We sell indoor toys and want a palm-sized ducted mini quadcopter for beginners, to go in a gift box with our existing 2.4 GHz hand controller. Please design the aircraft only; it carries no camera.

1. With its battery in, it fits a tray pocket of 95 x 95 x 30 mm.
2. It weighs 30 g at most in flight.
3. It flies for five minutes per charge, drawing 6 W on average at most. Our USB lead charges one 3.7 V lithium cell, off the aircraft; we can fit any plug to that lead.
4. With the battery half used, full lift is still at least 1.3 times the weight.
5. It holds its height by itself, also over furniture.
6. When it flies sideways into a wall, no blade touches the wall.
7. It survives a 1.5 m drop on a hard floor in any attitude, and the battery stays in.
8. A user changes the battery without tools, and may push it home with 20 N.
9. A pilot standing behind it can tell nose from tail and sees a low-battery warning. From above, the body looks silver, like the rest of our range.
10. A blocked rotor must not overheat anything (EN IEC 62115).
11. Our repair desk replaces a motor or propeller without soldering.
12. We need 200,000 a year, at a works cost of 6 US dollars or less each.

We run a toy factory with presses, moulding, vacuum forming, painting, printing and hand assembly. Suppliers nearby offer machining, die casting, springs, rubber, foam, circuit boards and all catalogue components.

The designer's answer:

**What lift and weight allow**

I budget 22 g and work the lift at 23 g, or 0.056 N per rotor. A 31 mm propeller sweeps about 7.2 cm² outside its hub, so the air leaves the disc at √(0.056 / (2 × 1.2 × 0.00072)) = 5.7 m/s. That is 0.32 W of ideal power per rotor. With an assumed rotor efficiency of 45% and motor efficiency of 60%, hovering takes about 4.8 W, or 1.3 A at 3.7 V.

I estimate 22,300 rpm in a hover and 29,400 rpm at full throttle. Lift goes with speed squared, so full lift is 1.7 times the weight at 3.7 V, and about 1.5 times at the 3.4 V of a half-used cell. Need 4 therefore caps the mass at 1.5 × 23 / 1.3 = 26.5 g, which is tighter than the 30 g allowed.

**Choosing the layout**

| Choice | Taken | Alternative | Why it loses |
|---|---|---|---|
| Propeller | 31 mm | 36 mm, which fills the 95 mm pocket | Torque for the same lift grows with diameter: 0.54 becomes 0.63 mN m, against 0.5 rated |
| Rotor spacing | 47 mm | Ducts that touch, 37 mm | The free circle between the lips shrinks from 29 to 15 mm, too little for the electronics |
| Drive | Brushed coreless motors, direct | Brushless motors | Six switches per motor instead of one; the cost aim decides |
| Structure | One moulded frame | Circuit board as the frame | Every crash would load the solder joints |
| Cell | 150 mAh | Twice the cell, 4.6 g more | Lift falls to 1.5 × 23 / 27.6 = 1.25 |
| Cell's place | Below, entered from the tail | Under the top cover | The cover would come off at every change |
| Height sensing | Air pressure | Downward rangefinder | It would follow every table edge |

**Ducts that are also the frame**

Each duct is 8 mm deep with a 0.7 mm wall, and flares to a lip 37.2 mm across. The blade tips run about 0.7 mm clear of the bore, and the lip stands 3.1 mm beyond them, so a wall meets the lip first. Three struts, 2.1 mm wide with a rib below, run almost 3 mm under the blades and carry the motor sleeve. Each sleeve ends in a loop foot.

Ducts, feet, battery cradle and board posts are one nylon piece. Separate guards would add four pieces and their joints, beyond the removable grilles that are still missing.

**Four rotors, each on its motor's shaft**

| Per rotor | Needed | Available |
|---|---|---|
| Torque, hovering | 0.31 mN m | 0.5 rated |
| Torque, full throttle | 0.54 mN m | 0.5 rated, 1.5 at stall |
| Current, full throttle | 0.75 A | 1 A motor plug |

Full throttle passes the motor's rating by 8% at 3.7 V, and by more on a fresh cell. This stays open: the controller must limit how long it lasts, to a time that the motor's maker has yet to confirm. The motor's two bronze sleeve bearings carry the propeller; full lift is only about 0.1 N per rotor.

The 6 mm can is pressed onto eight crush ribs whose crests stand at 5.8 mm. In a plain bore, moulding scatter would go straight into the grip; ribs yield locally and even it out. The propeller grips the 0.8 mm shaft on three flats, 0.1 mm tight, and a step in its bore stops the shaft with the hub 0.4 mm clear of the motor.

A stalled motor draws 2.1 A, twice what its plug is rated for. In half a second its winding takes 2.1² × 1.7 × 0.5 = 3.7 J, which heats 0.35 g of copper by nearly 30 K. On a fresh cell at 4.2 V it is 2.5 A and nearly 40 K. The controller must cut the motors within that time. It recognises a stall by the sag in cell voltage, which saves a current sensor.

**Holding a cell that varies**

Pouch cells vary, so the cradle is laid out for 17 ± 0.5 by 26 ± 0.5 mm, and 6.5 to 7.6 mm thick. The cell lies wholly below the ducts and slides straight in from the tail. Two bowed straps press it up against three broad shoes. Their crowns stand 0.4 mm into a 7 mm cell, for an estimated 4 N each. A tongue with a 1.7 mm hook snaps up behind the cell, and a finger presses it down for release.

The 20 N push lands on a front stop 11 mm wide and 1 mm thick, with a gusset at each end that ties it to the front bridge. Taken as a strip between the gussets, it sees 20 × 9.6 / 8 = 24 N mm on 0.8 mm³, or 30 MPa. Its top edge joins the rim and relieves it. Dry nylon yields near 75 MPa, but moist nylon nearer 45, which a stop as thin as the 0.7 mm duct wall would exceed, at 30 / 0.7² = 61 MPa. The added 0.3 mm lies toward the nose only, since a 26.5 mm cell has just 0.1 mm of play in the 26.6 mm bay. It still needs a push test.

**Electronics between the ducts**

The board is a cross that drops between the lips onto three screw posts and a rest at the tail. The rest stops short of the left duct, which leaves a gap about 3 mm wide and 2 mm high. The red tail light shines through it to the pilot, and flashes when charge is low. A white light marks the nose; pale front and black rear propellers help by day.

All four motors take 3 A at full throttle and about 6.5 A if stalled together, so the battery connector is a 9 A type. It hangs on its leads, where fingers can pinch both halves. The plug is also the only switch. Motor leads run under the inboard struts, over a hook, to small plugs below the board. A 30 mm wire serves as the aerial. The radio must follow the existing hand controller's protocol, which the buyer has yet to give.

**Pieces and how they are made**

| Piece | Material | Process | What it asks of the shape |
|---|---|---|---|
| Frame | PA6, silver-grey | Injection moulding | Parting at the lips' widest line; tall walls drafted, no slides |
| Cover | ABS, silver paint | Injection moulding | A slide for each catch window |
| Propellers, two hands in two colours | PA6 | Injection moulding | Blades from about 0.7 mm at the hub to 0.45 mm at the tip; cored hub |
| Flight board | FR4, 0.8 mm | Etched, drilled, routed, reflowed | Parts on both faces |
| Sensor pad | Open-cell foam | Die cut | Flat outline |
| Motors, cell, connectors, screws | – | Bought | – |

At 200,000 a year, even a 20,000 dollar frame tool adds only 10 cents each in its first year. Nylon takes crash bending in the struts and flows into the thin blades.

**Assembly and repair**

1. Screw the finished board to the frame.
2. Pass each motor's plug down its empty sleeve, out through the foot and up into its socket. Press the motor in and lay its leads on the hook.
3. Stick the pad in the cover and snap the cover on. Two lugs behind the rear bridge refuse it back to front.
4. Support each motor from below and press on its propeller.
5. Slide in the cell and plug it in.

For repair, the propeller pulls off, the motor is unplugged, and a pin through the 1.6 mm hole in the foot pushes the motor out.

**Check against the brief**

| Need | Verdict |
|---|---|
| 1 Size | Met without grilles: 84.2 x 84.2 x 25.2 mm, which leaves them 4.8 mm in height |
| 2 Mass | Met by estimate without grilles: 22 g |
| 3 Flight time, draw | To be tested: 0.555 Wh / 6 W = 5.5 min, with the cell run flat; hovering takes 4.8 W without grilles, and more with them. Charging: open; the USB lead needs the mating BT2.0 half, and the buyer must say whether its current suits a 150 mAh cell |
| 4 Lift | To be tested with grilles: 1.5 estimated without them |
| 5 Height hold | To be tested |
| 6 Wall contact | Met: lips 3.1 mm beyond the tips |
| 7 Drop | To be tested. Straps and hook hold an estimated 15 N; on its tail, the 4.8 g battery must then stop over at least 4.7 mm, and a thin cell over more |
| 8 Battery change | No tools: met. 20 N push: 30 MPa estimated in the stop, against about 45 for moist nylon; to be tested in the silver-grey nylon |
| 9 Nose, warning, colour | Nose and warning: met by layout; brightness to be tested, and whether the propellers' colours show through the grilles. Silver: met by the painted cover and the silver-grey frame, since black ducts would leave only the cover silver; the grilles must match. The frame's nylon may show flow lines and be weaker where flows meet, so the drop test needs frames in that nylon |
| 10 Blocked rotor | To be tested |
| 11 Repair | No soldering: met. Grip of a second motor on used crush ribs: to be tested |
| 12 Cost | Not costed; brushed motors, the one-piece frame and its slide-free tool serve it. 200,000 a year: not shown; the moulds' cavities and cycle times must be worked out |

Weak spots to mend before release:
- A 6.5 mm cell lies 0.1 mm loose over the straps, so only the hook holds it, with less than the 15 N. The straps' crowns must stand higher, or the supplier must keep cells at 7 mm or more.
- Sharp inside corners between the frame's ribs need R0.2 from the toolmaker.

One more I count as a miss: the ducts are open above, where a finger can reach the blades, and three struts don't keep it out from below. Before release each duct needs a grille on both faces that stops a child's finger, the upper one removable for repair, and needs 1 to 4 and 12 must be worked out again with them. Need 4 leaves all the grilles together 26.5 - 23 = 3.5 g, and less once they hinder the air. The model lacks all the grilles.

design.py (build123d, millimetres) builds the pieces and their assembly, and ends with product, the parts list, where each made piece names the folder of its shop programs. Its other words: bodies: what moves as one, the first standing still; joins: how the copies of a body hold; joints: a tree, each at 0 in the pose drawn; cables: drawn only; order: each copy with the way it comes from, and how far; show: about six seconds of the product at work; yearly: how many are made in a year; spec: the ratings, loads, sizes and flows of such a product; drives: what moves each axis; balances: it walks, flies, swims or balances. Part 1 of 2:

FILE: design.py
"""Palm-sized ducted quadcopter. The nose points to -y, the aircraft's left is +x."""
import functools
import math

from build123d import *


ROTOR = 23.5                    # each rotor axis from the two middle planes
DRAFT = 1.0
RIB_DRAFT = 0.6
SHUT_DRAFT = 3.0                # where steel shuts on steel

# The frame's ribs meet in sharp inside corners, where a toolmaker would leave R0.2
# Frame: ducts
WALL = 0.7
DUCT_BORE_R = 16.1
DUCT_Z = 14.6
FLARE_Z = 19.7
LIP_R = 18.6
LIP_EDGE_Z = 22.0               # the lip's widest line, and the top of the end bridges
LIP_TOP_R, LIP_TOP_Z = 18.2, 22.6
# Frame: struts and lead hooks, along and across the strut
STRUT_ANGLES = (0, 120)
LEAD_STRUT_ANGLE = 240
STRUT_W, STRUT_BLEND = 2.1, 0.6
STRUT_Z = 15.4                  # underside of the flange
WEB_Z = 14.0
LEAD_WEB_Z = 13.2
EYE_END, EYE_SIDE, EYE_Z = 8.9, 2.8, 14.0
EYE_WINDOW = (4.9, 7.7)
HOOK_L, HOOK_TIP, EYE_GAP = 2.5, 1.0, 1.3
# Frame: motor sleeves and feet
SLEEVE_R = 3.8
SLEEVE_TOP = 17.0
MOTOR_Z = 1.9
SLEEVE_Z = 9.5                  # where the sleeve parts into the legs of the foot
SLEEVE_BORE, SLEEVE_DRAFT = 6.1, 0.5  # at the motor's ledge; the bore itself stays clear of the can
GRIP_D, GRIP_DRAFT, GRIP_LEAD_IN = 5.8, 0.8, 1.0  # the crush ribs' crests at half their height: 0.2 tight on the 6 mm can
GRIP_TIERS = [                  # from, to, angle from the foot's plane: four ribs on the legs, four in the sleeve
    (MOTOR_Z, 6.0, 28),
    (SLEEVE_Z, 15.5, 58),
]
FOOT_W, FOOT_ROUND, FOOT_ANGLE, FOOT_DRAFT = 3.6, 2.4, 135, 3.0
FOOT_DISH_R, FOOT_HOLE = 2.2, 1.6
# Frame: middle
RIB = 0.8
DECK_Z = 16.8                   # top of the ribs, and the pegs' axis
WELL_R = 18.7                   # the board drops in between four arcs of this radius
WELL_SIZE = (52, 48)
BAY_W, BAY_L = 18.2, 26.6
BAY_CORNER_W, CORNER_POCKET = 3.6, (1.2, 2.0)
MID_RIB_TOP = 16.2
SIDE_BRIDGES = (16.2, 18.0)
END_BRIDGE_Y, END_BRIDGE_Z = 24.9, 19.8
KEY_X, KEY_TIP = 2.0, 26.7      # two lugs behind the rear bridge: the nose skirt of a reversed cover lands on them
REST_Y, REST_Z = 19.3, 15.4     # the bridge on which the board's tail rests
REST_FROM, REST_TO = -5.5, 2.0  # in x: the rest stops short of the left duct, and the red light shines aft through the gap
POST_AT, POST_D, POST_Z = 18.0, 3.2, 14.3
POSTS = [(POST_AT, 0), (-POST_AT, 0), (0, -POST_AT)]
PILOT_D, PILOT_DEPTH = 1.1, 3.8  # for 1.4 thread-forming screws
PEG_D, PEG_TIP, PEG_RIB_END = 1.4, 23.5, 20.9
BARB_W, BARB_TIP, BARB_LAND, BARB_RAMP = 3.6, 21.7, 0.3, 1.3  # the barb at each peg's root holds the cover
# Frame: battery cradle, for a cell of 17 +-0.5 by 26 +-0.5, and 6.5 to 7.6 thick
ROOF_Z, SHOE_T = 14.0, 1.0      # broad shoes under the ribs, against which the straps press the cell
SHOES = [(-13.7, -9.5), (-1.2, 2.5), (9.4, 14.1)]
LEAD_IN = 30                    # every edge that the cell meets on its way in is ramped at this angle
STRAPS, STRAP_W, STRAP_T = (-4.5, 5.8), 4.6, 0.7
STRAP_BOW, STRAP_SQUEEZE = 1.3, 0.4  # each strap is a bowed leaf, drawn free: its crown stands this far into the cell
STRAP_LIP, LEG_T, LEG_RAMP = 0.7, 0.85, 0.25  # how far the crown's rear edge is turned down, and the legs' edges are ramped
LATCH_W, LATCH_DROP, LATCH_HOOK, LATCH_TIP = 6.0, 0.2, 1.7, 17.4  # a tongue on the rear strap hooks behind the cell: with the straps' grip it holds 15 N, and 4 N on its tip frees it
LATCH_FACE, LATCH_RAMPS = 3, (15, 35)  # the hook leans back so far; its ramp flattens toward the crest, since the tongue tilts as it gives
STOP_W, STOP_T, STOP_Z = 11.0, 1.0, 9.8  # the battery's front stop, with a gusset at each end

# Cover
COVER_WALL = 0.95
COVER_HALF_W, COVER_FRONT, COVER_REAR = 22.1, -26.8, 27.2
COVER_TOP = 25.2
CROWN_ACROSS, CROWN_ALONG, CROWN_Y = 130, 500, 5
COVER_ARC_R = 18.7              # concave sides, at the foot of the side skirts
COVER_DRAFT = 2.5
SIDE_SKIRT_Z, FRONT_SKIRT_Z, TAIL_Z = 15.5, 18.9, 22.8
SKIRT_RETURN = 1.4              # how far the deep skirts reach round the corners
RIM_Z = LIP_EDGE_Z              # the rim stands on the end bridges
SHOULDER_SIDE, SHOULDER_FRONT, SHOULDER_REAR, COVER_EDGE = 2.2, 2.0, 1.5, 0.5
COVER_INNER_EDGE, CATCH_PLAY = 0.3, 0.2
SLOT_W = 1.0                    # the slots are open, and vent the board
SLOT_PAIRS = [
    [(2.4, -21.4), (2.1, -20.6), (2.1, -8.2), (3.5, -6.8), (3.5, -1.1), (1.3, 1.1)],
    [(11.0, -6.6), (10.6, -5.9), (10.6, 2.2), (7.3, 5.5), (7.3, 10.1)],
    [(17.2, -3.3), (17.2, 3.3)],
    [(1.4, 12.4), (4.2, 15.2)],
]
SLOT_MIDDLE = [(0, 3.8), (0, 9.6)]

# Propeller, from the hub's lower rim; B as drawn turns anticlockwise, A is its mirror image
PROP_Z = 18.8
PROP_R, BLADES = 15.5, 4
HUB_R, HUB_SHOULDER, HUB_TOP, HUB_WALL = 3.5, 4.8, 6.3, 0.8
HUB_BOSS_D, HUB_BOSS_DROP, HUB_CORE_DEPTH = 2.4, 1.1, 4.6
HUB_BORE = 0.7                  # within its three flats: 0.1 tight on the 0.8 shaft, and still 0.04 at the moulding's limit
HUB_RELIEF, HUB_LEAD_IN = 0.9, 0.3  # between the flats the bore is relieved, so that the boss isn't stretched
HUB_VENT = 0.5
BLADE_SECTION = [               # share of the chord from the trailing edge, share of the thickness: a fine trailing edge and a round nose
    (0, 0.33), (0.06, 0.66), (0.15, 0.94), (0.3, 1), (0.5, 1), (0.7, 1), (0.86, 0.98), (0.95, 0.8), (1, 0.4)]
TIP_ROUND = 0.6
BLADE_ROWS = [                  # radius; leading edge across, height; trailing edge across, height; camber; thickness
    (1.6, 2.2, 4.2, -1.9, 0.3, 0.45, 0.80),
    (4.0, 3.2, 4.3, -1.9, 0.4, 0.45, 0.65),
    (6.5, 3.8, 4.1, -1.8, 0.5, 0.40, 0.55),
    (9.0, 3.7, 3.5, -1.8, 0.7, 0.35, 0.50),
    (12.0, 2.9, 2.9, -1.8, 0.9, 0.25, 0.50),
    (15.6, 1.5, 2.3, -1.9, 1.1, 0.15, 0.45),
]

# Coreless motor 6 x 15, from the face of its end cap
MOTOR_D, MOTOR_L, CAN_WALL = 6.0, 15.0, 0.25
SHAFT_D, SHAFT_OUT = 0.8, 5.0
HUB_STEP = MOTOR_Z + MOTOR_L + SHAFT_OUT - PROP_Z
CAP_FLANGE, CAP_FLOOR, CAP_H, CAP_ROOM_D, CAP_NOTCH = 0.6, 0.7, 2.4, 4.7, 0.8
TUBE_D, TUBE_Z, TUBE_PROUD = 2.2, 4.2, 0.4
BUSH_D, BUSH_L, BUSH_PLAY = 1.7, 1.4, 0.03
MAGNET_D, MAGNET_L = 4.2, 8.8
WINDING_D, WINDING_BORE, WINDING_Z, WINDING_L = 5.2, 4.5, 3.0, 10.8
COMMUTATOR_D, COMMUTATOR_Z, COMMUTATOR_DISC = 1.5, 1.1, 0.8
BRUSH_T, BRUSH_H, BRUSH_Z = 0.1, 0.8, 1.4

# Flight board
BOARD_Z, BOARD_T = 18.8, 0.8     # at this height the motor plugs' heads stand wholly below the ribs
BOARD_HALF_W, BOARD_FRONT, BOARD_REAR, BOARD_ARC_R, BOARD_CORNER = 20.4, -23.4, 23.4, 19.3, 1.0
BOARD_HOLE = 1.6
PIGTAIL_PITCH, PIGTAIL_HOLE, PIGTAIL_Y = 2.6, 1.0, 21.5  # the battery socket's leads are soldered in from above
RELIEF_HOLE, RELIEF_Y = 1.2, 15.3                       # and pass down through these holes, which keep pull and bending off the joints
PICO_PITCH, PICO_HOLE = 1.25, 0.5                       # Molex PicoBlade, top entry
PICO_SOCKET, PICO_WALL, PICO_OFFSET = (4.25, 3.2, 4.2), 0.45, 0.45
PICO_PLUG_OUT, PICO_PLUG_IN = 1.3, 2.7
PICO_AT = (13.15, 3.9)
PLUG_GRIP = 0.04                                        # the plugs hold by friction
ANTENNA_AT, ANTENNA_HOLE, ANTENNA_RUN = (5.0, -13.2), 0.6, 28.0
BAROMETER_AT = (0, 10.4)
FOAM, FOAM_CORNER = (8.0, 8.0, 5.0), 1.0                # stuck under the cover; the barometer's lid squeezes it by a quarter
FOAM_Z = COVER_TOP - COVER_WALL - (BAROMETER_AT[1] - CROWN_Y) ** 2 / (2 * CROWN_ALONG) - FOAM[2]
SCREW_D, SCREW_L, SCREW_HEAD_D, SCREW_HEAD_H = 1.4, 4.0, 2.7, 1.15

# Battery
BATTERY_W, BATTERY_L, BATTERY_T, BATTERY_ROUND, BATTERY_END = 17.0, 26.0, 7.0, 1.5, 1.0
TAPE_L, TAPE_T = 7.0, 0.1
BATTERY_Z = ROOF_Z - BATTERY_T / 2
BATTERY_LEAD_X = 5.5            # the leads leave at one corner of the taped end
CROWN_Z = ROOF_Z - BATTERY_T + STRAP_SQUEEZE
# Battery connector, BT2.0 pattern. It hangs on its leads below the ducts, where two fingers pinch each half; with the cell in, plug and leads stand out behind the tail
BT_W, BT_T, BT_WALL, BT_KEY = 6.2, 3.6, 0.5, 0.9
BT_SOCKET_L, BT_PLUG_IN, BT_PLUG_OUT = 6.5, 4.0, 4.5

# Leads
MOTOR_LEAD_D, BATTERY_LEAD_D, ANTENNA_D = 0.5, 1.0, 0.5
BATTERY_LEAD_BEND = (PIGTAIL_Y - RELIEF_Y) / 2
BT_Y = RELIEF_Y + BATTERY_LEAD_BEND
LEAD_Z, LEAD_ACROSS = 14.3, 0.35  # where the motor leads lie on the hook

ROTORS = {                      # name: side in x, side in y, angle of a blade, sense of turning seen from above
    "front left": (1, -1, 57, -1),
    "front right": (-1, -1, 66, 1),
    "rear left": (1, 1, 38, 1),
    "rear right": (-1, 1, 7, -1),
}
AXES = [(sx * ROTOR, sy * ROTOR) for sx, sy, _, _ in ROTORS.values()]
ON_BASE = (Align.CENTER, Align.CENTER, Align.MIN)


def lean(height, angle):
    """How far a drafted face moves over that height."""
    return height * math.tan(math.radians(angle))


def ramp_run(height):
    """How long a lead-in of that height is."""
    return height / math.tan(math.radians(LEAD_IN))


def flared_block(width, length, z0, z1, angle, at=(0, 0), turn=0):
    """A block of that size at z0, which widens toward z1."""
    with BuildPart() as block:
        for z in (z0, z1):
            grow = 2 * lean(abs(z - z0), angle)
            with BuildSketch(Plane.XY.offset(z)), Locations(at):
                Rectangle(width + grow, length + grow, rotation=turn)
        loft(ruled=True)
    return block.part


def duct_profile(solid):
    """The duct wall's section, or with solid all that lies within its outer skin."""
    bore_top = DUCT_BORE_R + lean(FLARE_Z - STRUT_Z, DRAFT)
    with BuildSketch(Plane.XZ) as section:
        with BuildLine():
            skin = Line((DUCT_BORE_R + WALL, DUCT_Z), (bore_top + WALL, FLARE_Z))
            TangentArc(skin @ 1, (LIP_R, LIP_EDGE_Z), tangent=skin % 1)
            TangentArc((LIP_R, LIP_EDGE_Z), (LIP_TOP_R, LIP_TOP_Z), tangent=(0, 1))
            if solid:
                Polyline((LIP_TOP_R, LIP_TOP_Z), (0, LIP_TOP_Z), (0, DUCT_Z), skin @ 0)
            else:
                Polyline(skin @ 0, (DUCT_BORE_R, DUCT_Z), (DUCT_BORE_R, STRUT_Z))
                bore = Line((DUCT_BORE_R, STRUT_Z), (bore_top, FLARE_Z))
                TangentArc(bore @ 1, (LIP_TOP_R, LIP_TOP_Z), tangent=bore % 1)
        make_face()
    return section.sketch


def duct_core(z0):
    """All that lies within the middle of one duct's wall, from z0 up to the lip's edge."""
    middle = DUCT_BORE_R + WALL / 2
    with BuildPart() as core:
        with BuildSketch(Plane.XZ):
            with BuildLine():
                Polyline((LIP_R - WALL, LIP_EDGE_Z), (LIP_R - WALL, LIP_EDGE_Z + 0.1), (0, LIP_EDGE_Z + 0.1), (0, z0), (middle, z0), (middle, FLARE_Z))
                TangentArc((middle, FLARE_Z), (LIP_R - WALL, LIP_EDGE_Z), tangent=(0, 1))
            make_face()
        revolve(axis=Axis.Z)
    return core.part


@functools.cache
def board_well():
    """The room between the lips in which the board lies, the battery bay under it, and the gap in the bay's rim over the latch."""
    top = LIP_EDGE_Z + 1
    with BuildPart() as well:
        add(flared_block(*WELL_SIZE, DECK_Z, top, SHUT_DRAFT))
        add(flared_block(BAY_W, BAY_L, DUCT_Z, DECK_Z + 1, DRAFT))
        add(latch_room())
        with Locations(*[(x, y, DUCT_Z - 1) for x, y in AXES]):
            Cone(WELL_R + lean(LIP_EDGE_Z - DUCT_Z + 1, SHUT_DRAFT), WELL_R - lean(2, SHUT_DRAFT), top - DUCT_Z + 2, align=ON_BASE, mode=Mode.SUBTRACT)
    return well.part


def strap_block(y, outer):
    """A battery strap's outer form, or the room inside it. Toward the rear both open into a lead-in."""
    half, crown, rear = BAY_W / 2 - LEG_RAMP + outer * LEG_T, CROWN_Z - outer * STRAP_T, y + STRAP_W / 2
    floor = crown - STRAP_BOW * (half / (BAY_W / 2 - LEG_RAMP)) ** 2
    with BuildPart() as block:
        for at, opening in ((y - STRAP_W, 0), (rear - ramp_run(STRAP_LIP), 0), (rear, 1), (y + STRAP_W, 1)):
            top = half + opening * LEG_RAMP * (not outer)
            foot = top - lean(DUCT_Z - floor, RIB_DRAFT)
            with BuildSketch(Plane.XZ.offset(-at)):
                with BuildLine():
                    Polyline((foot, floor), (top, DUCT_Z), (-top, DUCT_Z), (-foot, floor))
                    ThreePointArc((-foot, floor), (0, crown - opening * STRAP_LIP), (foot, floor))
                make_face()
                fillet(vertices().group_by(Axis.Y)[0], 0.6 + outer * STRAP_T)
        loft(ruled=True)
        add(flared_block(2 * BAY_W, STRAP_W, CROWN_Z - STRAP_BOW - 2 * STRAP_T, DUCT_Z, SHUT_DRAFT, (0, y)), mode=Mode.INTERSECT)
    return block.part


def latch_line():
    """The latch's upper face in y and z: the tongue, the hook's steep face behind the cell, and the ramp from its crest down to its tip."""
    root, z, crest = STRAPS[-1] + STRAP_W / 2 - ramp_run(STRAP_LIP) + 0.1, CROWN_Z - LATCH_DROP, CROWN_Z + LATCH_HOOK
    face = BAY_L / 2 + lean(crest - z, LATCH_FACE)
    run = (LATCH_TIP - face) / 2
    knee = crest - lean(run, LATCH_RAMPS[0])
    return [(root, z), (BAY_L / 2, z), (face, crest), (face + run, knee), (LATCH_TIP, knee - lean(run, LATCH_RAMPS[1]))]


def latch_room():
    """What lies over the latch, and stays open so that the mould can form it."""
    line, top = latch_line(), DECK_Z + 1
    (root, _), (tip, low) = line[0], line[-1]
    with BuildPart() as room:
        with BuildSketch(Plane.YZ):
            Polygon(*line, (tip + lean(top - low, SHUT_DRAFT), top), (root, top), align=None)
        extrude(amount=LATCH_W, both=True)
        add(flared_block(LATCH_W, 4 * LATCH_TIP, low - RIB, top, SHUT_DRAFT), mode=Mode.INTERSECT)
    return room.part


def battery_latch():
    root, foot, crest, knee, tip = latch_line()
    below = lambda p, back=0: (p[0] + back, p[1] - RIB)
    with BuildPart() as latch:
        with BuildSketch(Plane.YZ):
            Polygon(below(root), below(foot, RIB), (crest[0] + RIB, crest[1] - RIB - lean(RIB, LATCH_RAMPS[0])), below(knee), below(tip), tip, knee, crest, foot, root, align=None)
            fillet(vertices().sort_by(Axis.Y)[-1], 0.3)
        extrude(amount=LATCH_W / 2, both=True)
    return latch.part


def roof_shoe(front, rear):
    """A broad, flat bearing face for the cell, across the bay, with a ramp at its rear edge."""
    rise = DUCT_Z - ROOF_Z
    with BuildPart() as shoe:
        with BuildSketch(Plane.YZ):
            Polygon((front, DUCT_Z), (front + rise / 2, ROOF_Z), (rear - ramp_run(rise), ROOF_Z), (rear, DUCT_Z), (rear - 0.1, ROOF_Z + SHOE_T), (front + 0.1, ROOF_Z + SHOE_T), align=None)
        extrude(amount=(BAY_W + RIB) / 2, both=True)
        add(latch_room(), mode=Mode.SUBTRACT)
        with Locations(*[(x, y, ROOF_Z) for x, y in AXES]):
            Cone(LIP_R + lean(SHOE_T, SHUT_DRAFT), LIP_R, SHOE_T, align=ON_BASE, mode=Mode.SUBTRACT)
    return shoe.part


def battery_stop():
    """A plate under the bay's front rim, which it thickens toward the nose. Its two gussets rise as ribs that tie that rim to the front post's bridge."""
    rim, x = -(BAY_L + RIB) / 2, (STOP_W - WALL) / 2
    front = rim + WALL - STOP_T
    middle, length = (rim - POST_AT) / 2, POST_AT + rim
    with BuildPart() as stop:
        add(flared_block(STOP_W, WALL, STOP_Z, DUCT_Z, RIB_DRAFT, (0, rim)))
        add(flared_block(STOP_W, WALL, STOP_Z, DECK_Z, RIB_DRAFT, (0, front)))
        for side in (1, -1):
            for z, y, size in ((STOP_Z, front - WALL / 2, WALL), (DUCT_Z, middle, length), (DECK_Z, middle, length)):
                with BuildSketch(Plane.XY.offset(z)), Locations((side * x, y)):
                    Rectangle(WALL + 2 * lean(z - STOP_Z, RIB_DRAFT), size)
            loft(ruled=True)
    return stop.part


def eye_window():
    """The window over the lead hook, with its strut along x."""
    z0, z1 = LEAD_WEB_Z + WALL, STRUT_Z + WALL
    near, far = EYE_WINDOW
    slope = lean(z1 - z0, SHUT_DRAFT)
    with BuildPart() as window:
        with BuildSketch(Plane.XZ.offset(STRUT_W / 2 - WALL)):
            Polygon((near + slope, z0), (far - slope, z0), (far, z1), (near, z1), align=None)
        extrude(amount=-(EYE_SIDE + STRUT_W / 2 - 2 * WALL))
    return window.part


def strut_web():
    """The web under an outer strut, along x."""
    root, end = SLEEVE_R - WALL / 2, DUCT_BORE_R + WALL / 3
    with BuildPart() as web:
        with BuildSketch(Plane.XZ):
            Polygon((root, WEB_Z - 0.6), (SLEEVE_R + 0.8, WEB_Z), (DUCT_BORE_R - 0.8, WEB_Z), (end, DUCT_Z + 0.1), (end, STRUT_Z), (root, STRUT_Z), align=None)
        extrude(amount=RIB / 2, both=True)
    return web.part


def lead_guide():
    """What the inboard strut carries, along x: a deep web at one side, an eye at the other, and between them the hook for the leads."""
    root, end, eye_root, inner = SLEEVE_R - WALL / 2, DUCT_BORE_R + WALL / 3, SLEEVE_R - 2 * RIB, EYE_SIDE - WALL
    with BuildPart() as guide:
        with BuildSketch(Plane.XY.offset(STRUT_Z)):
            Polygon((eye_root, 0), (EYE_END, 0), (EYE_END, EYE_SIDE), (eye_root, EYE_SIDE), align=None)
        extrude(amount=WALL)
        with BuildSketch(Plane.XY.offset(LEAD_WEB_Z)):
            with Locations(((root + end) / 2, (WALL - STRUT_W) / 2)):
                Rectangle(end - root, WALL)
        extrude(amount=STRUT_Z - LEAD_WEB_Z)
        with BuildSketch(Plane.XY.offset(EYE_Z)):
            Polygon((eye_root, inner), (EYE_END - WALL, inner), (EYE_END - WALL, EYE_GAP), (EYE_END, EYE_GAP), (EYE_END, EYE_SIDE), (eye_root, EYE_SIDE), align=None)
        extrude(amount=STRUT_Z - EYE_Z)
        with BuildSketch(Plane.XY.offset(LEAD_WEB_Z)):
            with Locations((sum(EYE_WINDOW) / 2, (HOOK_TIP - STRUT_W / 2) / 2)):
                Rectangle(HOOK_L, HOOK_TIP + STRUT_W / 2)
        extrude(amount=WALL)
    return guide.part


def strut_flanges():
    """The three struts' flat tops in plan, blended into sleeve and duct."""
    hub, rim = SLEEVE_R - 0.1, DUCT_BORE_R + 0.1
    with BuildSketch(Plane.XY.offset(STRUT_Z)) as plan:
        Circle(rim + WALL / 3)
        Circle(rim, mode=Mode.SUBTRACT)
        Circle(hub)
        for angle in (*STRUT_ANGLES, LEAD_STRUT_ANGLE):
            Rectangle(rim + 0.1, STRUT_W, rotation=angle, align=(Align.MIN, Align.CENTER))
        fillet(edges().filter_by(GeomType.LINE).vertices(), STRUT_BLEND)
    return plan.sketch


def foot_windows():
    """The two openings that part a sleeve's lower end into the legs of its foot."""
    with BuildPart() as windows:
        with BuildSketch(Plane.YZ.rotated((0, 0, FOOT_ANGLE))):
            Polygon((FOOT_W / 2, 0), (2 * SLEEVE_R, 0), (2 * SLEEVE_R, SLEEVE_Z), (FOOT_W / 2 + lean(SLEEVE_Z, FOOT_DRAFT), SLEEVE_Z), align=None)
            mirror(about=Plane.YZ)
        extrude(amount=2 * SLEEVE_R, both=True)
    return windows.part


def grip_rib(z0, z1):
    """One V-shaped crush rib of a motor's seat, on +x. Above z1 it runs out into the bore."""
    crest, slope, back = GRIP_D / 2, lean((z1 - z0) / 2, GRIP_DRAFT), SLEEVE_R - WALL / 2
    with BuildPart() as rib:
        for z, tip in ((z0, crest - slope), (z1, crest + slope), (z1 + GRIP_LEAD_IN, back - 0.2)):
            with BuildSketch(Plane.XY.offset(z)):
                Polygon((tip, 0), (back, tip - back), (back, back - tip), align=None)
        loft(ruled=True)
    return rib.part


def sleeve_bore():
    """The motor's seat: a drafted bore whose two tiers of crush ribs grip the can near its ends; under its ledge lie a dish and a push-out hole."""
    r = SLEEVE_BORE / 2
    with BuildPart() as bore:
        with BuildSketch(Plane.XZ):
            Polygon((0, 0), (FOOT_HOLE / 2, 0), (FOOT_HOLE / 2, RIB), (FOOT_DISH_R - 0.7, RIB), (FOOT_DISH_R, RIB + 0.5), (FOOT_DISH_R, MOTOR_Z),
                    (r, MOTOR_Z), (r + lean(SLEEVE_TOP - MOTOR_Z, SLEEVE_DRAFT), SLEEVE_TOP), (0, SLEEVE_TOP), align=None)
        revolve(axis=Axis.Z)
        for z0, z1, angle in GRIP_TIERS:
            for side in (1, -1):
                with PolarLocations(0, 2, FOOT_ANGLE + side * angle):
                    add(grip_rib(z0, z1), mode=Mode.SUBTRACT)
        add(foot_windows(), mode=Mode.SUBTRACT)
    return bore.part


@functools.cache
def make_duct():
    """The rear left duct about its own axis, with its struts, motor sleeve and loop foot."""
    with BuildPart() as duct:
        with BuildSketch(Plane.XZ):
            Polygon((0, 0), (SLEEVE_R - lean(STRUT_Z, RIB_DRAFT), 0), (SLEEVE_R, STRUT_Z), (SLEEVE_R - lean(SLEEVE_TOP - STRUT_Z, DRAFT), SLEEVE_TOP), (0, SLEEVE_TOP), align=None)
            fillet(vertices().group_by(Axis.Y)[0].sort_by(Axis.X)[-1], FOOT_ROUND)
        revolve(axis=Axis.Z)
        add(foot_windows(), mode=Mode.SUBTRACT)
        for angle in STRUT_ANGLES:
            add(strut_web(), rotation=(0, 0, angle))
        add(lead_guide(), rotation=(0, 0, LEAD_STRUT_ANGLE))
        extrude(strut_flanges(), amount=WALL)
        add(eye_window(), rotation=(0, 0, LEAD_STRUT_ANGLE), mode=Mode.SUBTRACT)
        add(sleeve_bore(), mode=Mode.SUBTRACT)
        revolve(duct_profile(False), axis=Axis.Z)
    return duct.part


def pilot_hole():
    """A post's drafted hole for a thread-forming screw, with its lead-in."""
    r, floor = PILOT_D / 2, BOARD_Z - PILOT_DEPTH
    with BuildPart() as hole:
        with BuildSketch(Plane.XZ):
            Polygon((0, floor), (r - lean(PILOT_DEPTH, RIB_DRAFT), floor), (r, BOARD_Z - 0.3), (SCREW_D / 2 + 0.05, BOARD_Z), (0, BOARD_Z), align=None)
        revolve(axis=Axis.Z)
    return hole.part


def four_corners(shape):
    """A shape drawn about the rear left axis, at all four rotors."""
    rear = [shape.moved(Location((ROTOR, ROTOR, 0)))]
    rear.append(rear[0].mirror(Plane.YZ))
    return rear + [s.mirror(Plane.XZ) for s in rear]


@functools.cache
def make_frame():
    span = ROTOR                # a bridge runs into the ducts on both sides
    corner = (BAY_W / 2 + RIB, BAY_L / 2 + RIB)
    with BuildPart() as frame:
        # rim of the battery bay, tied to the ducts at its corners
        add(flared_block(2 * corner[0], 2 * corner[1], DUCT_Z, LIP_EDGE_Z, DRAFT))
        toward_duct = math.degrees(math.atan2(ROTOR - corner[1], ROTOR - corner[0]))
        for sx, sy, _, _ in ROTORS.values():
            add(flared_block(4, BAY_CORNER_W, DUCT_Z, LIP_EDGE_Z, RIB_DRAFT, (sx * corner[0], sy * corner[1]), sx * sy * toward_duct))
        # bridges from duct to duct, and the ribs that carry the pegs
        for side in (1, -1):
            for x in SIDE_BRIDGES:
                add(flared_block(RIB, span, DUCT_Z, LIP_EDGE_Z, RIB_DRAFT, (side * x, 0)))
            add(flared_block(span, RIB, END_BRIDGE_Z, LIP_EDGE_Z, RIB_DRAFT, (0, side * END_BRIDGE_Y)))
            add(flared_block(RIB, KEY_TIP - END_BRIDGE_Y, END_BRIDGE_Z, LIP_EDGE_Z, RIB_DRAFT, (side * KEY_X, (END_BRIDGE_Y + KEY_TIP) / 2)))
        add(flared_block(span, RIB, DUCT_Z, LIP_EDGE_Z, RIB_DRAFT, (0, -POST_AT)))
        add(flared_block(span, RIB, REST_Z, LIP_EDGE_Z, RIB_DRAFT, (0, REST_Y)))
        add(flared_block(2 * PEG_RIB_END, RIB, DUCT_Z, DECK_Z, RIB_DRAFT))
        add(board_well(), mode=Mode.SUBTRACT)
        with Locations(*AXES):
            add(duct_core(DUCT_Z - 1), mode=Mode.SUBTRACT)
        reach, way = DUCT_BORE_R + WALL + CORNER_POCKET[0] / 2 + 0.1, math.radians(toward_duct)
        for sx, sy, _, _ in ROTORS.values():
            at = (sx * (ROTOR - reach * math.cos(way)), sy * (ROTOR - reach * math.sin(way)))
            add(flared_block(*CORNER_POCKET, LIP_EDGE_Z, DUCT_Z, RIB_DRAFT, at, sx * sy * toward_duct), mode=Mode.SUBTRACT)
        # middle rib, roof, straps, front stop and latch of the battery
        add(flared_block(BAY_W + RIB, RIB, MID_RIB_TOP, DUCT_Z, DRAFT))
        for front, rear in SHOES:
            add(roof_shoe(front, rear))
        for y in STRAPS:
            add(strap_block(y, True) - strap_block(y, False))
        add(battery_stop())
        add(battery_latch())
        # board posts, and the rest under its tail
        add(flared_block(REST_TO - REST_FROM, WALL, BOARD_Z, DECK_Z, DRAFT, ((REST_FROM + REST_TO) / 2, REST_Y)))
        with BuildSketch(Plane.XY.offset(DECK_Z), mode=Mode.PRIVATE) as posts:
            with Locations(*POSTS):
                Circle(POST_D / 2)
        extrude(posts.sketch, amount=BOARD_Z - DECK_Z, taper=DRAFT)
        extrude(posts.sketch, amount=POST_Z - DECK_Z, taper=DRAFT)
        # cover pegs
        with BuildSketch(Plane.XY.offset(DECK_Z)):
            Polygon((POST_AT + 1, 0), (PEG_TIP, 0), (PEG_TIP, PEG_D / 2), (POST_AT + 1, PEG_D / 2), align=None)
            fillet(vertices().group_by(Axis.X)[-1].sort_by(Axis.Y)[-1], 0.3)
            mirror(about=Plane.YZ)
        revolve(axis=Axis((0, 0, DECK_Z), (1, 0, 0)))
        with BuildSketch(Plane.XZ):
            back, ledge, top = PEG_RIB_END - RIB, DECK_Z - BARB_LAND, DECK_Z + BARB_RAMP
            Polygon((back, ledge), (BARB_TIP, ledge), (BARB_TIP, DECK_Z), (PEG_RIB_END - 0.1, top), (back, top), align=None)
            mirror(about=Plane.YZ)
        extrude(amount=BARB_W / 2, both=True)
        with Locations(*POSTS):
            add(pilot_hole(), mode=Mode.SUBTRACT)
        add(four_corners(make_duct()))
    return frame.part


@functools.cache
def cover_form(inset):
    """The cover as a solid down to the foot of its side skirts, or the room that lies inset within it."""
    with BuildPart() as form:
        with BuildSketch(Plane.XY.offset(SIDE_SKIRT_Z)):
            with Locations((0, (COVER_FRONT + COVER_REAR) / 2)):
                Rectangle(2 * (COVER_HALF_W - inset), COVER_REAR - COVER_FRONT - 2 * inset)
            chamfer(vertices(), COVER_HALF_W / 2)
        height = COVER_TOP + 1 - SIDE_SKIRT_Z
        extrude(amount=height, taper=COVER_DRAFT)
        # the crown: one arc across, which sinks toward nose and tail
        half = COVER_HALF_W + 2
        for y in (-30, 0, 30):
            crest = COVER_TOP - inset - (y - CROWN_Y) ** 2 / (2 * CROWN_ALONG)
            side = crest - half ** 2 / (2 * CROWN_ACROSS)
            with BuildSketch(Plane.XZ.offset(-y)):
                with BuildLine():
                    ThreePointArc((-half, side), (0, crest), (half, side))
                    Polyline((half, side), (half, 0), (-half, 0), (-half, side))
                make_face()
        loft(mode=Mode.INTERSECT)
        # shoulders of the four arms
        top = lambda: faces().sort_by(Axis.Z)[-1].edges()
        fillet([top().sort_by(Axis.X)[0], top().sort_by(Axis.X)[-1]], SHOULDER_SIDE - inset)
        fillet(top().sort_by(Axis.Y)[0], SHOULDER_FRONT - inset)
        fillet(top().sort_by(Axis.Y)[-1], SHOULDER_REAR - inset)
        # concave sides, which follow the ducts
        for x, y in AXES:
            with Locations(Location((x, y, SIDE_SKIRT_Z), (0, 0, math.degrees(math.atan2(y, x))))):
                Cone(COVER_ARC_R + inset, COVER_ARC_R + inset + lean(height, COVER_DRAFT), height, align=ON_BASE, mode=Mode.SUBTRACT)
        fillet(top().sort_by(SortBy.LENGTH)[-4:], COVER_INNER_EDGE if inset else COVER_EDGE)
    return form.part


def cover_slots():
    """The nine slots, as they run through the top."""
    with BuildPart() as slots:
        with BuildSketch(Plane.XY.offset(RIM_Z)):
            for line in [SLOT_MIDDLE, *SLOT_PAIRS, *[[(-x, y) for x, y in line] for line in SLOT_PAIRS]]:
                with BuildLine():
                    Polyline(*line)
                    offset(amount=SLOT_W / 2)
                make_face()
        extrude(amount=COVER_TOP + 1 - RIM_Z)
    return slots.part


def catch_window():
    """A side skirt's opening, in y and z: a slot that passes the peg, and a window whose sill snaps under the barb."""
    sill, head = DECK_Z - BARB_LAND - CATCH_PLAY, DECK_Z + BARB_RAMP - CATCH_PLAY
    with BuildSketch(Plane.YZ) as outline:
        with Locations((0, (sill + head) / 2)):
            RectangleRounded(BARB_W + 2 * CATCH_PLAY, head - sill, CATCH_PLAY)
        with Locations((0, SIDE_SKIRT_Z)):
            Rectangle(PEG_D + 2 * CATCH_PLAY, DECK_Z - SIDE_SKIRT_Z, align=(Align.CENTER, Align.MIN))
    return outline.sketch


@functools.cache
def make_cover():
    side_in, front_in = COVER_HALF_W - SKIRT_RETURN, COVER_FRONT + SKIRT_RETURN
    with BuildPart() as cover:
        add(cover_form(0))
        add(cover_form(COVER_WALL), mode=Mode.SUBTRACT)
        # the skirt stays deep only at the nose and at the two side arms
        with BuildSketch(Plane.XY.offset(RIM_Z)):
            with Locations((0, front_in)):
                Rectangle(2 * side_in, COVER_REAR - COVER_FRONT, align=(Align.CENTER, Align.MIN))
        extrude(amount=SIDE_SKIRT_Z - RIM_Z, taper=-DRAFT, mode=Mode.SUBTRACT)
        with BuildSketch(Plane.XY.offset(FRONT_SKIRT_Z)):
            with Locations((0, COVER_FRONT)):
                Rectangle(COVER_HALF_W, 4 * SKIRT_RETURN)
        extrude(amount=SIDE_SKIRT_Z - FRONT_SKIRT_Z, mode=Mode.SUBTRACT)
        # behind the rear bridge the rim rises to the tail
        with BuildSketch(Plane.YZ):
            start = END_BRIDGE_Y + RIB / 2
            Polygon((start, RIM_Z), (start, RIM_Z - 1), (COVER_REAR + 1, RIM_Z - 1), (COVER_REAR + 1, TAIL_Z), (start + TAIL_Z - RIM_Z, TAIL_Z), align=None)
        extrude(amount=COVER_HALF_W, both=True, mode=Mode.SUBTRACT)
        add(cover_slots(), mode=Mode.SUBTRACT)
        extrude(catch_window(), amount=COVER_HALF_W + 1, both=True, mode=Mode.SUBTRACT)
    return cover.part


def blade_middle(row):
    """Trailing edge, crest and leading edge of a blade section's middle line."""
    _, lead, lead_z, trail, trail_z, camber, _ = row
    steep = math.hypot(lead - trail, lead_z - trail_z) / (lead - trail)
    return (trail, trail_z), ((lead + trail) / 2, (lead_z + trail_z) / 2 + camber * steep), (lead, lead_z)


def blade_side(row, way):
    """Points on a section's back (way 1) or face (way -1), upright over or under its middle line."""
    middle = Edge.make_three_point_arc(*blade_middle(row))
    return [middle @ along + Vector(0, way * share * row[-1] / 2 / (middle % along).X) for along, share in BLADE_SECTION]


def blade_plan():
    """What trims a blade's tip: the propeller's circle, with a round at each corner."""
    (r0, lead0, _, trail0, *_), (r1, lead1, _, trail1, *_) = BLADE_ROWS[-2:]
    with BuildSketch() as plan:
        Polygon((0, -PROP_R / 2), (r0, trail0 - TIP_ROUND), (r1, trail1), (PROP_R + 1, 0), (r1, lead1), (r0, lead0 + TIP_ROUND), (0, PROP_R / 2), align=None)
        Circle(PROP_R, mode=Mode.INTERSECT)
        fillet(vertices().filter_by(lambda v: v.X > r0 + 1 and abs(v.Y) > TIP_ROUND), TIP_ROUND)
    return plan.sketch


@functools.cache
def make_blade():
    with BuildPart() as blade:
        for row in BLADE_ROWS:
            with BuildSketch(Plane.YZ.offset(row[0])):
                with BuildLine():
                    back, face = (Spline(*blade_side(row, way)) for way in (1, -1))
                    Line(back @ 0, face @ 0)
                    Line(back @ 1, face @ 1)
                make_face()
        loft()
        extrude(blade_plan(), amount=HUB_TOP, both=True, mode=Mode.INTERSECT)
    return blade.part


def hub_hollow():
    """The ring that is cored out of the hub from below."""
    inner, outer, slope = HUB_BOSS_D / 2, HUB_R - HUB_WALL, lean(HUB_CORE_DEPTH, DRAFT)
    with BuildPart() as hollow:
        with BuildSketch(Plane.XZ):
            Polygon((inner, 0), (outer, 0), (outer - slope, HUB_CORE_DEPTH - 0.2), (inner + slope, HUB_CORE_DEPTH + 0.5), align=None)
            fillet(vertices().filter_by(lambda v: v.Y > 1), 0.3)
        revolve(axis=Axis.Z)
    return hollow.part


def hub_bore():
    """The shaft's seat: three flats in a round relief, with a lead-in below."""
    with BuildPart() as bore:
        with BuildSketch(Plane.XY.offset(-HUB_BOSS_DROP)):
            Circle(HUB_RELIEF / 2)
            RegularPolygon(HUB_BORE / 2, 3, major_radius=False, mode=Mode.INTERSECT)
        extrude(amount=HUB_BOSS_DROP + HUB_STEP)
        with Locations((0, 0, -HUB_BOSS_DROP)):
            Cone(HUB_BORE / 2 + HUB_LEAD_IN, HUB_VENT / 2, 2 * HUB_LEAD_IN, align=ON_BASE)
    return bore.part


@functools.cache
def make_propeller_b():
    vent = HUB_VENT / 2
    with BuildPart() as prop:
        with BuildSketch(Plane.XZ):
            with BuildLine():
                Polyline((vent, HUB_TOP), (vent, -HUB_BOSS_DROP), (HUB_BOSS_D / 2, -HUB_BOSS_DROP), (HUB_BOSS_D / 2, 0), (HUB_R, 0), (HUB_R, HUB_SHOULDER))
                TangentArc((vent, HUB_TOP), (HUB_R, HUB_SHOULDER), tangent=(1, -0.05))
            make_face()
            fillet(vertices().group_by(Axis.X)[-1].sort_by(Axis.Y)[-1], 0.5)
        revolve(axis=Axis.Z)
        with PolarLocations(0, BLADES):
            add(make_blade())
        add(hub_hollow(), mode=Mode.SUBTRACT)
        add(hub_bore(), mode=Mode.SUBTRACT)
    return prop.part


@functools.cache
def make_propeller_a():
    with BuildPart() as prop:
        add(make_propeller_b())
        mirror(about=Plane.XZ, mode=Mode.REPLACE)
    return prop.part


def ring(outer, inner, z0, length):
    with BuildPart() as part:
        with BuildSketch(Plane.XY.offset(z0)):
            Circle(outer / 2)
            Circle(inner / 2, mode=Mode.SUBTRACT)
        extrude(amount=length)
    return part.part


def make_motor_can():
    with BuildPart() as can:
        with Locations((0, 0, CAP_FLANGE)):
            Cylinder(MOTOR_D / 2, MOTOR_L - CAP_FLANGE, align=ON_BASE)
            fillet(edges().sort_by(Axis.Z)[-1], 0.4)
            Cylinder(MOTOR_D / 2 - CAN_WALL, MOTOR_L - CAP_FLANGE - 0.4, align=ON_BASE, mode=Mode.SUBTRACT)
        Hole(TUBE_D / 2)
    return can.part


def make_motor_tube():
    return ring(TUBE_D, BUSH_D, TUBE_Z, MOTOR_L + TUBE_PROUD - TUBE_Z)


def make_motor_bearing():
    return ring(BUSH_D, SHAFT_D + BUSH_PLAY, 0, BUSH_L)


def make_motor_magnet():
    return ring(MAGNET_D, TUBE_D, TUBE_Z, MAGNET_L)


def make_motor_winding():
    return ring(WINDING_D, WINDING_BORE, WINDING_Z, WINDING_L)


def make_motor_commutator():
    with BuildPart() as commutator:
        add(ring(WINDING_BORE, SHAFT_D, WINDING_Z, COMMUTATOR_DISC))
        add(ring(COMMUTATOR_D, SHAFT_D, COMMUTATOR_Z, WINDING_Z - COMMUTATOR_Z))
    return commutator.part


def make_motor_shaft():
    with BuildPart() as shaft:
        with Locations((0, 0, CAP_FLOOR)):
            Cylinder(SHAFT_D / 2, MOTOR_L + SHAFT_OUT - CAP_FLOOR, align=ON_BASE)
        chamfer(edges().filter_by(GeomType.CIRCLE), 0.1)
    return shaft.part


def make_motor_cap():
    """The leads leave its face; the notch in its rim lies opposite them, and clocks the motor in the gripper."""
    with BuildPart() as cap:
        Cylinder(MOTOR_D / 2 - 0.05, CAP_FLANGE, align=ON_BASE)
        Cylinder(MOTOR_D / 2 - CAN_WALL, CAP_H, align=ON_BASE)
        with Locations((0, 0, CAP_FLOOR)):
            Cylinder(CAP_ROOM_D / 2, CAP_H, align=ON_BASE, mode=Mode.SUBTRACT)
        with Locations((MOTOR_D / 2, 0, 0)):
            Box(CAP_NOTCH * 1.5, CAP_NOTCH, CAP_FLANGE, align=ON_BASE, mode=Mode.SUBTRACT)
    return cap.part


def make_motor_brush():
    """A leaf that stands in the cap's wall and lies against the commutator."""
    with BuildPart() as brush:
        with BuildSketch(Plane.XY.offset(BRUSH_Z)):
            with Locations((COMMUTATOR_D / 2, -0.6)):
                Rectangle(BRUSH_T, CAP_ROOM_D, align=Align.MIN)
            Circle(CAP_ROOM_D / 2, mode=Mode.INTERSECT)
        extrude(amount=BRUSH_H)
    return brush.part


def pico_place(sx, sy):
    """Where a motor socket hangs under the board: its z points down, its pins lie along the board's edge."""
    return Location((sx * PICO_AT[0], sy * PICO_AT[1], BOARD_Z), (0, 0, math.degrees(math.atan2(sy, sx)) + 90)) * Rot(0, 180, 0)


def pico_pins(sx, sy):
    return [(pico_place(sx, sy) * Pos(way * PICO_PITCH / 2, 0, 0)).position for way in (-1, 1)]


def board_outline():
    with BuildSketch() as outline:
        with Locations((0, (BOARD_FRONT + BOARD_REAR) / 2)):
            Rectangle(2 * BOARD_HALF_W, BOARD_REAR - BOARD_FRONT)
        with Locations(*AXES):
            Circle(BOARD_ARC_R, mode=Mode.SUBTRACT)
        fillet(vertices(), BOARD_CORNER)
    return outline.sketch


def make_flight_board():
    with BuildPart() as board:
        extrude(board_outline(), amount=BOARD_T)
        with Locations(*POSTS):
            Hole(BOARD_HOLE / 2)
        for y, hole in ((PIGTAIL_Y, PIGTAIL_HOLE), (RELIEF_Y, RELIEF_HOLE)):
            with Locations((0, y)), GridLocations(PIGTAIL_PITCH, 0, 2, 1):
                Hole(hole / 2)
        with Locations(*[(p.X, p.Y) for sx, sy, _, _ in ROTORS.values() for p in pico_pins(sx, sy)]):
            Hole(PICO_HOLE / 2)
        with Locations(ANTENNA_AT):
            Hole(ANTENNA_HOLE / 2)
    return board.part


def make_motor_socket():
    """Molex PicoBlade 53047-0210; the board's face is z = 0."""
    w, d, h = PICO_SOCKET
    with BuildPart() as socket:
        with Locations((0, PICO_OFFSET, 0)):
            Box(w, d, h, align=ON_BASE)
        with Locations((0, PICO_OFFSET, h - PICO_PLUG_IN)):
            Box(w - 2 * PICO_WALL, d - 2 * PICO_WALL, PICO_PLUG_IN, align=ON_BASE, mode=Mode.SUBTRACT)
        with Locations((0, PICO_OFFSET + d / 2, h - PICO_PLUG_IN)):
            Box(1, 2 * PICO_WALL, PICO_PLUG_IN, align=ON_BASE, mode=Mode.SUBTRACT)
        with Locations((0, 0, -BOARD_T - 0.8)), GridLocations(PICO_PITCH, 0, 2, 1):
            Cylinder(0.2, BOARD_T + 0.8, align=ON_BASE)
    return socket.part


def make_motor_plug():
    """Molex PicoBlade 51021-0200 with its key, in the socket's coordinates."""
    w, d, h = PICO_SOCKET
    with BuildPart() as plug:
        with Locations((0, PICO_OFFSET, h - PICO_PLUG_IN)):
            Box(w - 2 * PICO_WALL + PLUG_GRIP, d - 2 * PICO_WALL + PLUG_GRIP, PICO_PLUG_IN, align=ON_BASE)
        with Locations((0, PICO_OFFSET + d / 2 - PICO_WALL, h - PICO_PLUG_IN)):
            Box(0.9, 2 * PICO_WALL, PICO_PLUG_IN, align=ON_BASE)
        with Locations((0, PICO_OFFSET, h)):
            Box(w, d - PICO_WALL, PICO_PLUG_OUT, align=ON_BASE)
    return plug.part


def bt_block(y0, y1, inset):
    """A length of the battery connector's section, whose two cut corners key it."""
    with BuildPart() as block:
        with BuildSketch(Plane.XZ.offset(-y0)):
            Rectangle(BT_W - 2 * inset, BT_T - 2 * inset)
            chamfer(vertices().group_by(Axis.Y)[-1], BT_KEY - inset / 2)
        extrude(amount=y0 - y1)
    return block.part


def make_battery_socket():
    """BT2.0, the aircraft's half: its leads enter at y = 0, and its mouth opens to +y."""
    with BuildPart() as socket:
        add(bt_block(0, BT_SOCKET_L, 0))
        add(bt_block(BT_SOCKET_L - BT_PLUG_IN, BT_SOCKET_L, BT_WALL), mode=Mode.SUBTRACT)
    return socket.part


def make_battery_plug():
    """BT2.0, the battery's half, in the socket's coordinates."""
    with BuildPart() as plug:
        add(bt_block(BT_SOCKET_L - BT_PLUG_IN, BT_SOCKET_L, BT_WALL - PLUG_GRIP / 2))
        chamfer(faces().sort_by(Axis.Y)[0].edges(), 0.3)
        add(bt_block(BT_SOCKET_L, BT_SOCKET_L + BT_PLUG_OUT, 0))
    return plug.part


def pouch(y0, y1, inset):
    """A length of the cell's form, that far inside its full section."""
    with BuildPart() as part:
        with BuildSketch(Plane.XZ.offset(-y0)):
            RectangleRounded(BATTERY_W - 2 * inset, BATTERY_T - 2 * inset, BATTERY_ROUND - inset)
        extrude(amount=y0 - y1)
    return part.part


def make_battery():
    """The pouch cell, from its front end along +y; its tabs and protection circuit lie under the tape."""
    with BuildPart() as cell:
        add(pouch(0, BATTERY_L - TAPE_L, 0))
        add(pouch(BATTERY_L - TAPE_L, BATTERY_L - TAPE_T, TAPE_T))
        fillet(faces().sort_by(Axis.Y)[0].edges(), BATTERY_END)
        fillet(faces().sort_by(Axis.Y)[-1].edges(), BATTERY_END - TAPE_T)
    return cell.part


def make_battery_tape():
    """The polyimide wrap that insulates the cell's tabs and protection circuit."""
    with BuildPart() as tape:
        add(pouch(BATTERY_L - TAPE_L, BATTERY_L, 0))
        fillet(faces().sort_by(Axis.Y)[-1].edges(), BATTERY_END)
        add(make_battery(), mode=Mode.SUBTRACT)
    return tape.part


def make_barometer_foam():
    with BuildPart() as foam:
        with BuildSketch():
            RectangleRounded(*FOAM[:2], FOAM_CORNER)
        extrude(amount=FOAM[2])
    return foam.part

def make_board_screw():
    """Pan-head thread-forming screw 1.4 x 4, with a cross recess."""
    with BuildPart() as screw:
        with BuildSketch(Plane.XZ):
            r, head = SCREW_D / 2, SCREW_HEAD_D / 2
            Polygon((0, -SCREW_L), (0.15, -SCREW_L), (r, 1.1 - SCREW_L), (r, 0), (head, 0), (head, SCREW_HEAD_H), (0, SCREW_HEAD_H), align=None)
            fillet(vertices().group_by(Axis.Y)[-1].sort_by(Axis.X)[-1], 0.5)
        revolve(axis=Axis.Z)
        with Locations((0, 0, SCREW_HEAD_H)):
            for turn in (0, 90):
                Box(1.5, 0.35, 1.2, rotation=(0, 0, turn), mode=Mode.SUBTRACT)
    return screw.part


def motor_lead(sx, sy, way):
    """One lead: from under the cap, up beside the sleeve, over the hook and along the strut into its plug."""
    strut = Location((ROTOR, ROTOR, 0), (0, 0, LEAD_STRUT_ANGLE))
    across, bend, rise = LEAD_ACROSS + way * (MOTOR_LEAD_D + 0.1) / 2, 3 * MOTOR_LEAD_D, SLEEVE_R + MOTOR_LEAD_D / 2
    on_strut = lambda s, t, z: (strut * Pos(s, t, z)).position
    along, up = on_strut(1, 0, 0) - on_strut(0, 0, 0), Vector(0, 0, 1)
    under = MOTOR_Z - MOTOR_LEAD_D / 2
    plug = (pico_place(1, 1) * Pos(way * PICO_PITCH / 2, PICO_OFFSET, PICO_SOCKET[2] + PICO_PLUG_OUT)).position
    leave = on_strut(DUCT_BORE_R + WALL, across, LEAD_Z)
    toward = Vector(plug.X - leave.X, plug.Y - leave.Y, 0).normalized()
    points = [(on_strut(rise - bend - 0.6, across - 0.4, under), along), (on_strut(rise - bend, across - 0.4, under), along),
              (on_strut(rise, across - 0.4, under + bend), up), (on_strut(rise, across, LEAD_Z - bend), up),
              (on_strut(rise + bend, across, LEAD_Z), along), (leave - along * 1.0, along),
              (plug - toward * bend - up * bend, toward), (plug, up)]
    flip = lambda v: [round(sx * v.X, 2), round(sy * v.Y, 2), round(v.Z, 2)]
    return [["frame", flip(p), flip(d)] for p, d in points]


def plug_path(sx, sy):
    """A motor plug's way, from its place backward: out of its socket, in by the foot's inboard window, and up through the empty sleeve."""
    head = (pico_place(sx, sy) * Pos(0, PICO_OFFSET, PICO_SOCKET[2] + PICO_PLUG_OUT)).position
    drop, outside = head.Z - MOTOR_Z - 0.3, SLEEVE_R + 1
    moves = [(0, 0, -drop), (sx * (ROTOR - outside) - head.X, sy * (ROTOR - outside) - head.Y, 0), (sx * outside, sy * outside, 0), (0, 0, 30)]
    return [[round(v, 2) for v in move] for move in moves]


def pigtail_lead(way):
    """One lead of the socket: from its joint over the board's tail, down through the relief hole, and rearward into the socket."""
    x, top, bend = way * PIGTAIL_PITCH / 2, BOARD_Z + BOARD_T, BATTERY_LEAD_BEND
    points = [((x, PIGTAIL_Y, top), (0, 0, 1)), ((x, PIGTAIL_Y - bend, top + bend), (0, -1, 0)), ((x, RELIEF_Y, top), (0, 0, -1)),
              ((x, RELIEF_Y, BATTERY_Z + bend), (0, 0, -1)), ((x, BT_Y, BATTERY_Z), (0, 1, 0))]
    return [["frame", [round(v, 2) for v in p], list(d)] for p, d in points]


def battery_lead(way):
    """One lead of the cell: from its corner down, under the connector, and in a half circle up into the plug."""
    x, y, bend = way * PIGTAIL_PITCH / 2, BT_Y + BT_SOCKET_L + BT_PLUG_OUT, BATTERY_LEAD_BEND
    corner, end, low = BATTERY_LEAD_X + way * (BATTERY_LEAD_D + 0.1) / 2, BATTERY_L / 2, BATTERY_Z - 2 * bend
    points = [((corner, end, BATTERY_Z), (0, 1, 0)), ((corner, (end + y) / 2, low), (0, 1, 0)), ((x, y, low), (0, 1, 0)),
              ((x, y + bend, BATTERY_Z - bend), (0, 0, 1)), ((x, y, BATTERY_Z), (0, -1, 0))]
    return [["frame", [round(v, 2) for v in p], list(d)] for p, d in points]


def antenna_wire():
    """A quarter wave, 30 mm, that lies under the cover."""
    (x, y), z = ANTENNA_AT, BOARD_Z + BOARD_T
    return [["frame", [x, y, z], [0, 0, 1]], ["frame", [x, y, z + 1], [0, 0, 1]], ["frame", [x, y + 1.8, z + 2.8], [0, 1, 0]],
            ["frame", [x, y + ANTENNA_RUN, z + 2.8], [0, 1, 0]]]


if __name__ == "__main__":
    motors = [Location((sx * ROTOR, sy * ROTOR, MOTOR_Z), (0, 0, math.degrees(math.atan2(sy, sx)) + 12)) for sx, sy, _, _ in ROTORS.values()]
    hubs = {name: Location((sx * ROTOR, sy * ROTOR, PROP_Z), (0, 0, angle)) for name, (sx, sy, angle, _) in ROTORS.items()}
    sockets = [pico_place(sx, sy) for sx, sy, _, _ in ROTORS.values()]
    inlet = Location((0, BT_Y, BATTERY_Z))
    cell = Location((0, -BATTERY_L / 2, BATTERY_Z))
    can, tube, bearing, magnet, cap, brush = make_motor_can(), make_motor_tube(), make_motor_bearing(), make_motor_magnet(), make_motor_cap(), make_motor_brush()
    shaft, winding, commutator = make_motor_shaft(), make_motor_winding(), make_motor_commutator()
    socket, plug, screw = make_motor_socket(), make_motor_plug(), make_board_screw()
    assembly = Compound(children=[
        Location() * make_frame(),  # Frame-1
        Location() * make_cover(),  # Cover-1
        hubs["front left"] * make_propeller_a(),  # Front propeller A-1
        hubs["front right"] * make_propeller_b(),  # Front propeller B-1
        hubs["rear left"] * make_propeller_b(),  # Rear propeller B-1
        hubs["rear right"] * make_propeller_a(),  # Rear propeller A-1
        *[place * can for place in motors],  # Motor can
        *[place * tube for place in motors],  # Motor bearing tube
        *[place * Pos(0, 0, z) * bearing for place in motors for z in (TUBE_Z, MOTOR_L + TUBE_PROUD - BUSH_L)],  # Motor bearing
        *[place * magnet for place in motors],  # Motor magnet
        *[place * cap for place in motors],  # Motor end cap
        *[place * Rot(0, 0, turn) * brush for place in motors for turn in (0, 180)],  # Motor brush
        *[place * shaft for place in motors],  # Motor shaft
        *[place * winding for place in motors],  # Motor winding
        *[place * commutator for place in motors],  # Motor commutator
        Location((0, 0, BOARD_Z)) * make_flight_board(),  # Flight board-1
        *[Location((x, y, BOARD_Z + BOARD_T)) * screw for x, y in POSTS],  # Board screw
        Location((*BAROMETER_AT, FOAM_Z)) * make_barometer_foam(),  # Barometer foam-1
        *[place * socket for place in sockets],  # Motor socket
        *[place * plug for place in sockets],  # Motor plug
        inlet * make_battery_socket(),  # Battery socket-1
        inlet * make_battery_plug(),  # Battery plug-1
        cell * make_battery(),  # Battery-1
        cell * make_battery_tape(),  # Battery tape-1
    ])

MOTOR = "coreless brushed DC motor 615, 6 x 15 mm, 3.7 V, 1.7 ohm, 45000 rpm, 0.8 shaft, with leads"
BATTERY = "LiPo battery 1S 3.7 V 0.15 Ah 30C, pouch cell with protection circuit"
PROPELLERS = ["Front propeller A-1", "Front propeller B-1", "Rear propeller B-1", "Rear propeller A-1"]
UNITS = range(1, len(ROTORS) + 1)
turning = lambda k: [f"Motor shaft-{k}", f"Motor winding-{k}", f"Motor commutator-{k}"]
standing = lambda k: [f"Motor can-{k}", f"Motor bearing tube-{k}", f"Motor magnet-{k}", f"Motor end cap-{k}",
                      *[f"Motor {part}-{n}" for part in ("bearing", "brush") for n in (2 * k - 1, 2 * k)]]
spin = lambda *turns: {f"{name} rotor": 360 * n * sense for (name, (_, _, _, sense)), n in zip(ROTORS.items(), turns)}

product = {
    "name": "Palm-sized ducted quadcopter (toy drone)",
    "yearly": 200000,
    "pieces": {
        "Frame": {"folder": "frame", "material": "PA6", "finish": "#b9bec3 plastic"},
        "Cover": {"folder": "cover", "material": "ABS", "finish": "#c9ced3 paint"},
        "Front propeller A": {"folder": "propeller_a", "material": "PA6", "finish": "#dcdcdc plastic"},
        "Front propeller B": {"folder": "propeller_b", "material": "PA6", "finish": "#dcdcdc plastic"},
        "Rear propeller A": {"folder": "propeller_a", "material": "PA6", "finish": "#262628 plastic"},
        "Rear propeller B": {"folder": "propeller_b", "material": "PA6", "finish": "#262628 plastic"},
        "Flight board": {"folder": "flight_board", "material": "FR4", "finish": "green"},
        "Barometer foam": {"folder": "barometer_foam", "material": "foam", "finish": "black foam"},
        # The motors come in two directions, told apart by their leads, and the commutator has a plastic core
        "Motor can": {"bought": MOTOR, "material": "steel", "finish": "nickel", "grams": 0.56},
        "Motor bearing tube": {"bought": MOTOR, "material": "steel", "finish": "nickel", "grams": 0.13},
        "Motor bearing": {"bought": MOTOR, "material": "sintered bronze", "finish": "bronze", "grams": 0.02},
        "Motor magnet": {"bought": MOTOR, "material": "NdFeB", "finish": "dark grey steel", "grams": 0.66},
        "Motor end cap": {"bought": MOTOR, "material": "PA6", "finish": "white plastic", "grams": 0.04},
        "Motor brush": {"bought": MOTOR, "material": "phosphor bronze", "finish": "bronze", "grams": 0.002},
        "Motor shaft": {"bought": MOTOR, "material": "stainless steel 420", "finish": "stainless steel", "grams": 0.08},
        "Motor winding": {"bought": MOTOR, "material": "copper", "finish": "copper", "grams": 0.35},
        "Motor commutator": {"bought": MOTOR, "material": "copper", "finish": "brass", "grams": 0.03},
        "Board screw": {"bought": "TAPPING 1.4x4"},
        "Motor socket": {"bought": "Molex PicoBlade 53047-0210 socket, 2 poles, 1 A", "material": "PA6", "finish": "ivory plastic", "grams": 0.06},
        "Motor plug": {"bought": "Molex PicoBlade 51021-0200 plug, 2 poles, 1 A", "material": "PA6", "finish": "white plastic", "grams": 0.04},
        "Battery socket": {"bought": "BT2.0 battery connector, aircraft half with leads, 2 poles, 9 A", "material": "PA6", "finish": "white plastic", "grams": 0.3},
        "Battery plug": {"bought": "BT2.0 battery connector, battery half, 2 poles, 9 A", "material": "PA6", "finish": "white plastic", "grams": 0.2},
        "Battery": {"bought": BATTERY, "material": "lithium polymer", "finish": "aluminium", "grams": 4.57},
        "Battery tape": {"bought": BATTERY, "material": "polyimide", "finish": "#d9981e plastic", "grams": 0.03},
    },
    "bodies": {"frame": ["Frame-1"], **{f"{name} propeller": [prop, *turning(k)] for k, name, prop in zip(UNITS, ROTORS, PROPELLERS)}},
    "joins": [
        *[[f"Motor can-{k}", "Frame-1", "press"] for k in UNITS],                       # on eight crush ribs
        *[[prop, f"Motor shaft-{k}", "press"] for k, prop in zip(UNITS, PROPELLERS)],   # on three flats
        *[[f"Motor socket-{k}", "Flight board-1", "solder"] for k in UNITS],
        *[[f"Motor plug-{k}", f"Motor socket-{k}", "press"] for k in UNITS],            # the plugs hold by their contacts and a friction lock
        ["Battery plug-1", "Battery socket-1", "press"],                                # likewise
        ["Barometer foam-1", "Cover-1", "glue"],                                        # foam and tape are self-adhesive
        ["Battery tape-1", "Battery-1", "glue"],
        ["Battery tape-1", "Frame-1", "snap"],                                          # the latch hooks behind the taped end
        ["Battery-1", "Frame-1", "snap"],                                               # and the straps press the cell against the roof with 4 N each
        ["Cover-1", "Frame-1", "snap"],
    ],
    "joints": [{"name": f"{name} rotor", "type": "hinge", "on": "frame", "moves": f"{name} propeller", "at": [sx * ROTOR, sy * ROTOR, MOTOR_Z + MOTOR_L], "axis": [0, 0, 1]}
               for name, (sx, sy, _, _) in ROTORS.items()],
    # The speed is the motor's without load, and the peak its stall: 0.77 mN m/A at 2.1 A. By blade elements the 23 g hover at 22300 rpm, 0.31 mN m and 71% duty;
    # full throttle is 29400 rpm, 0.54 mN m and 0.75 A, and lifts 1.7 times the weight at 3.7 V, and 1.5 times at the 3.4 V of a half-spent cell.
    "drives": [{"joint": f"{name} rotor", "by": [f"Motor can-{k}", f"Motor winding-{k}"], "rated": 0.0005, "peak": 0.0015, "speed": 270000, "brake": False}
               for k, name in zip(UNITS, ROTORS)],
    "balances": True,
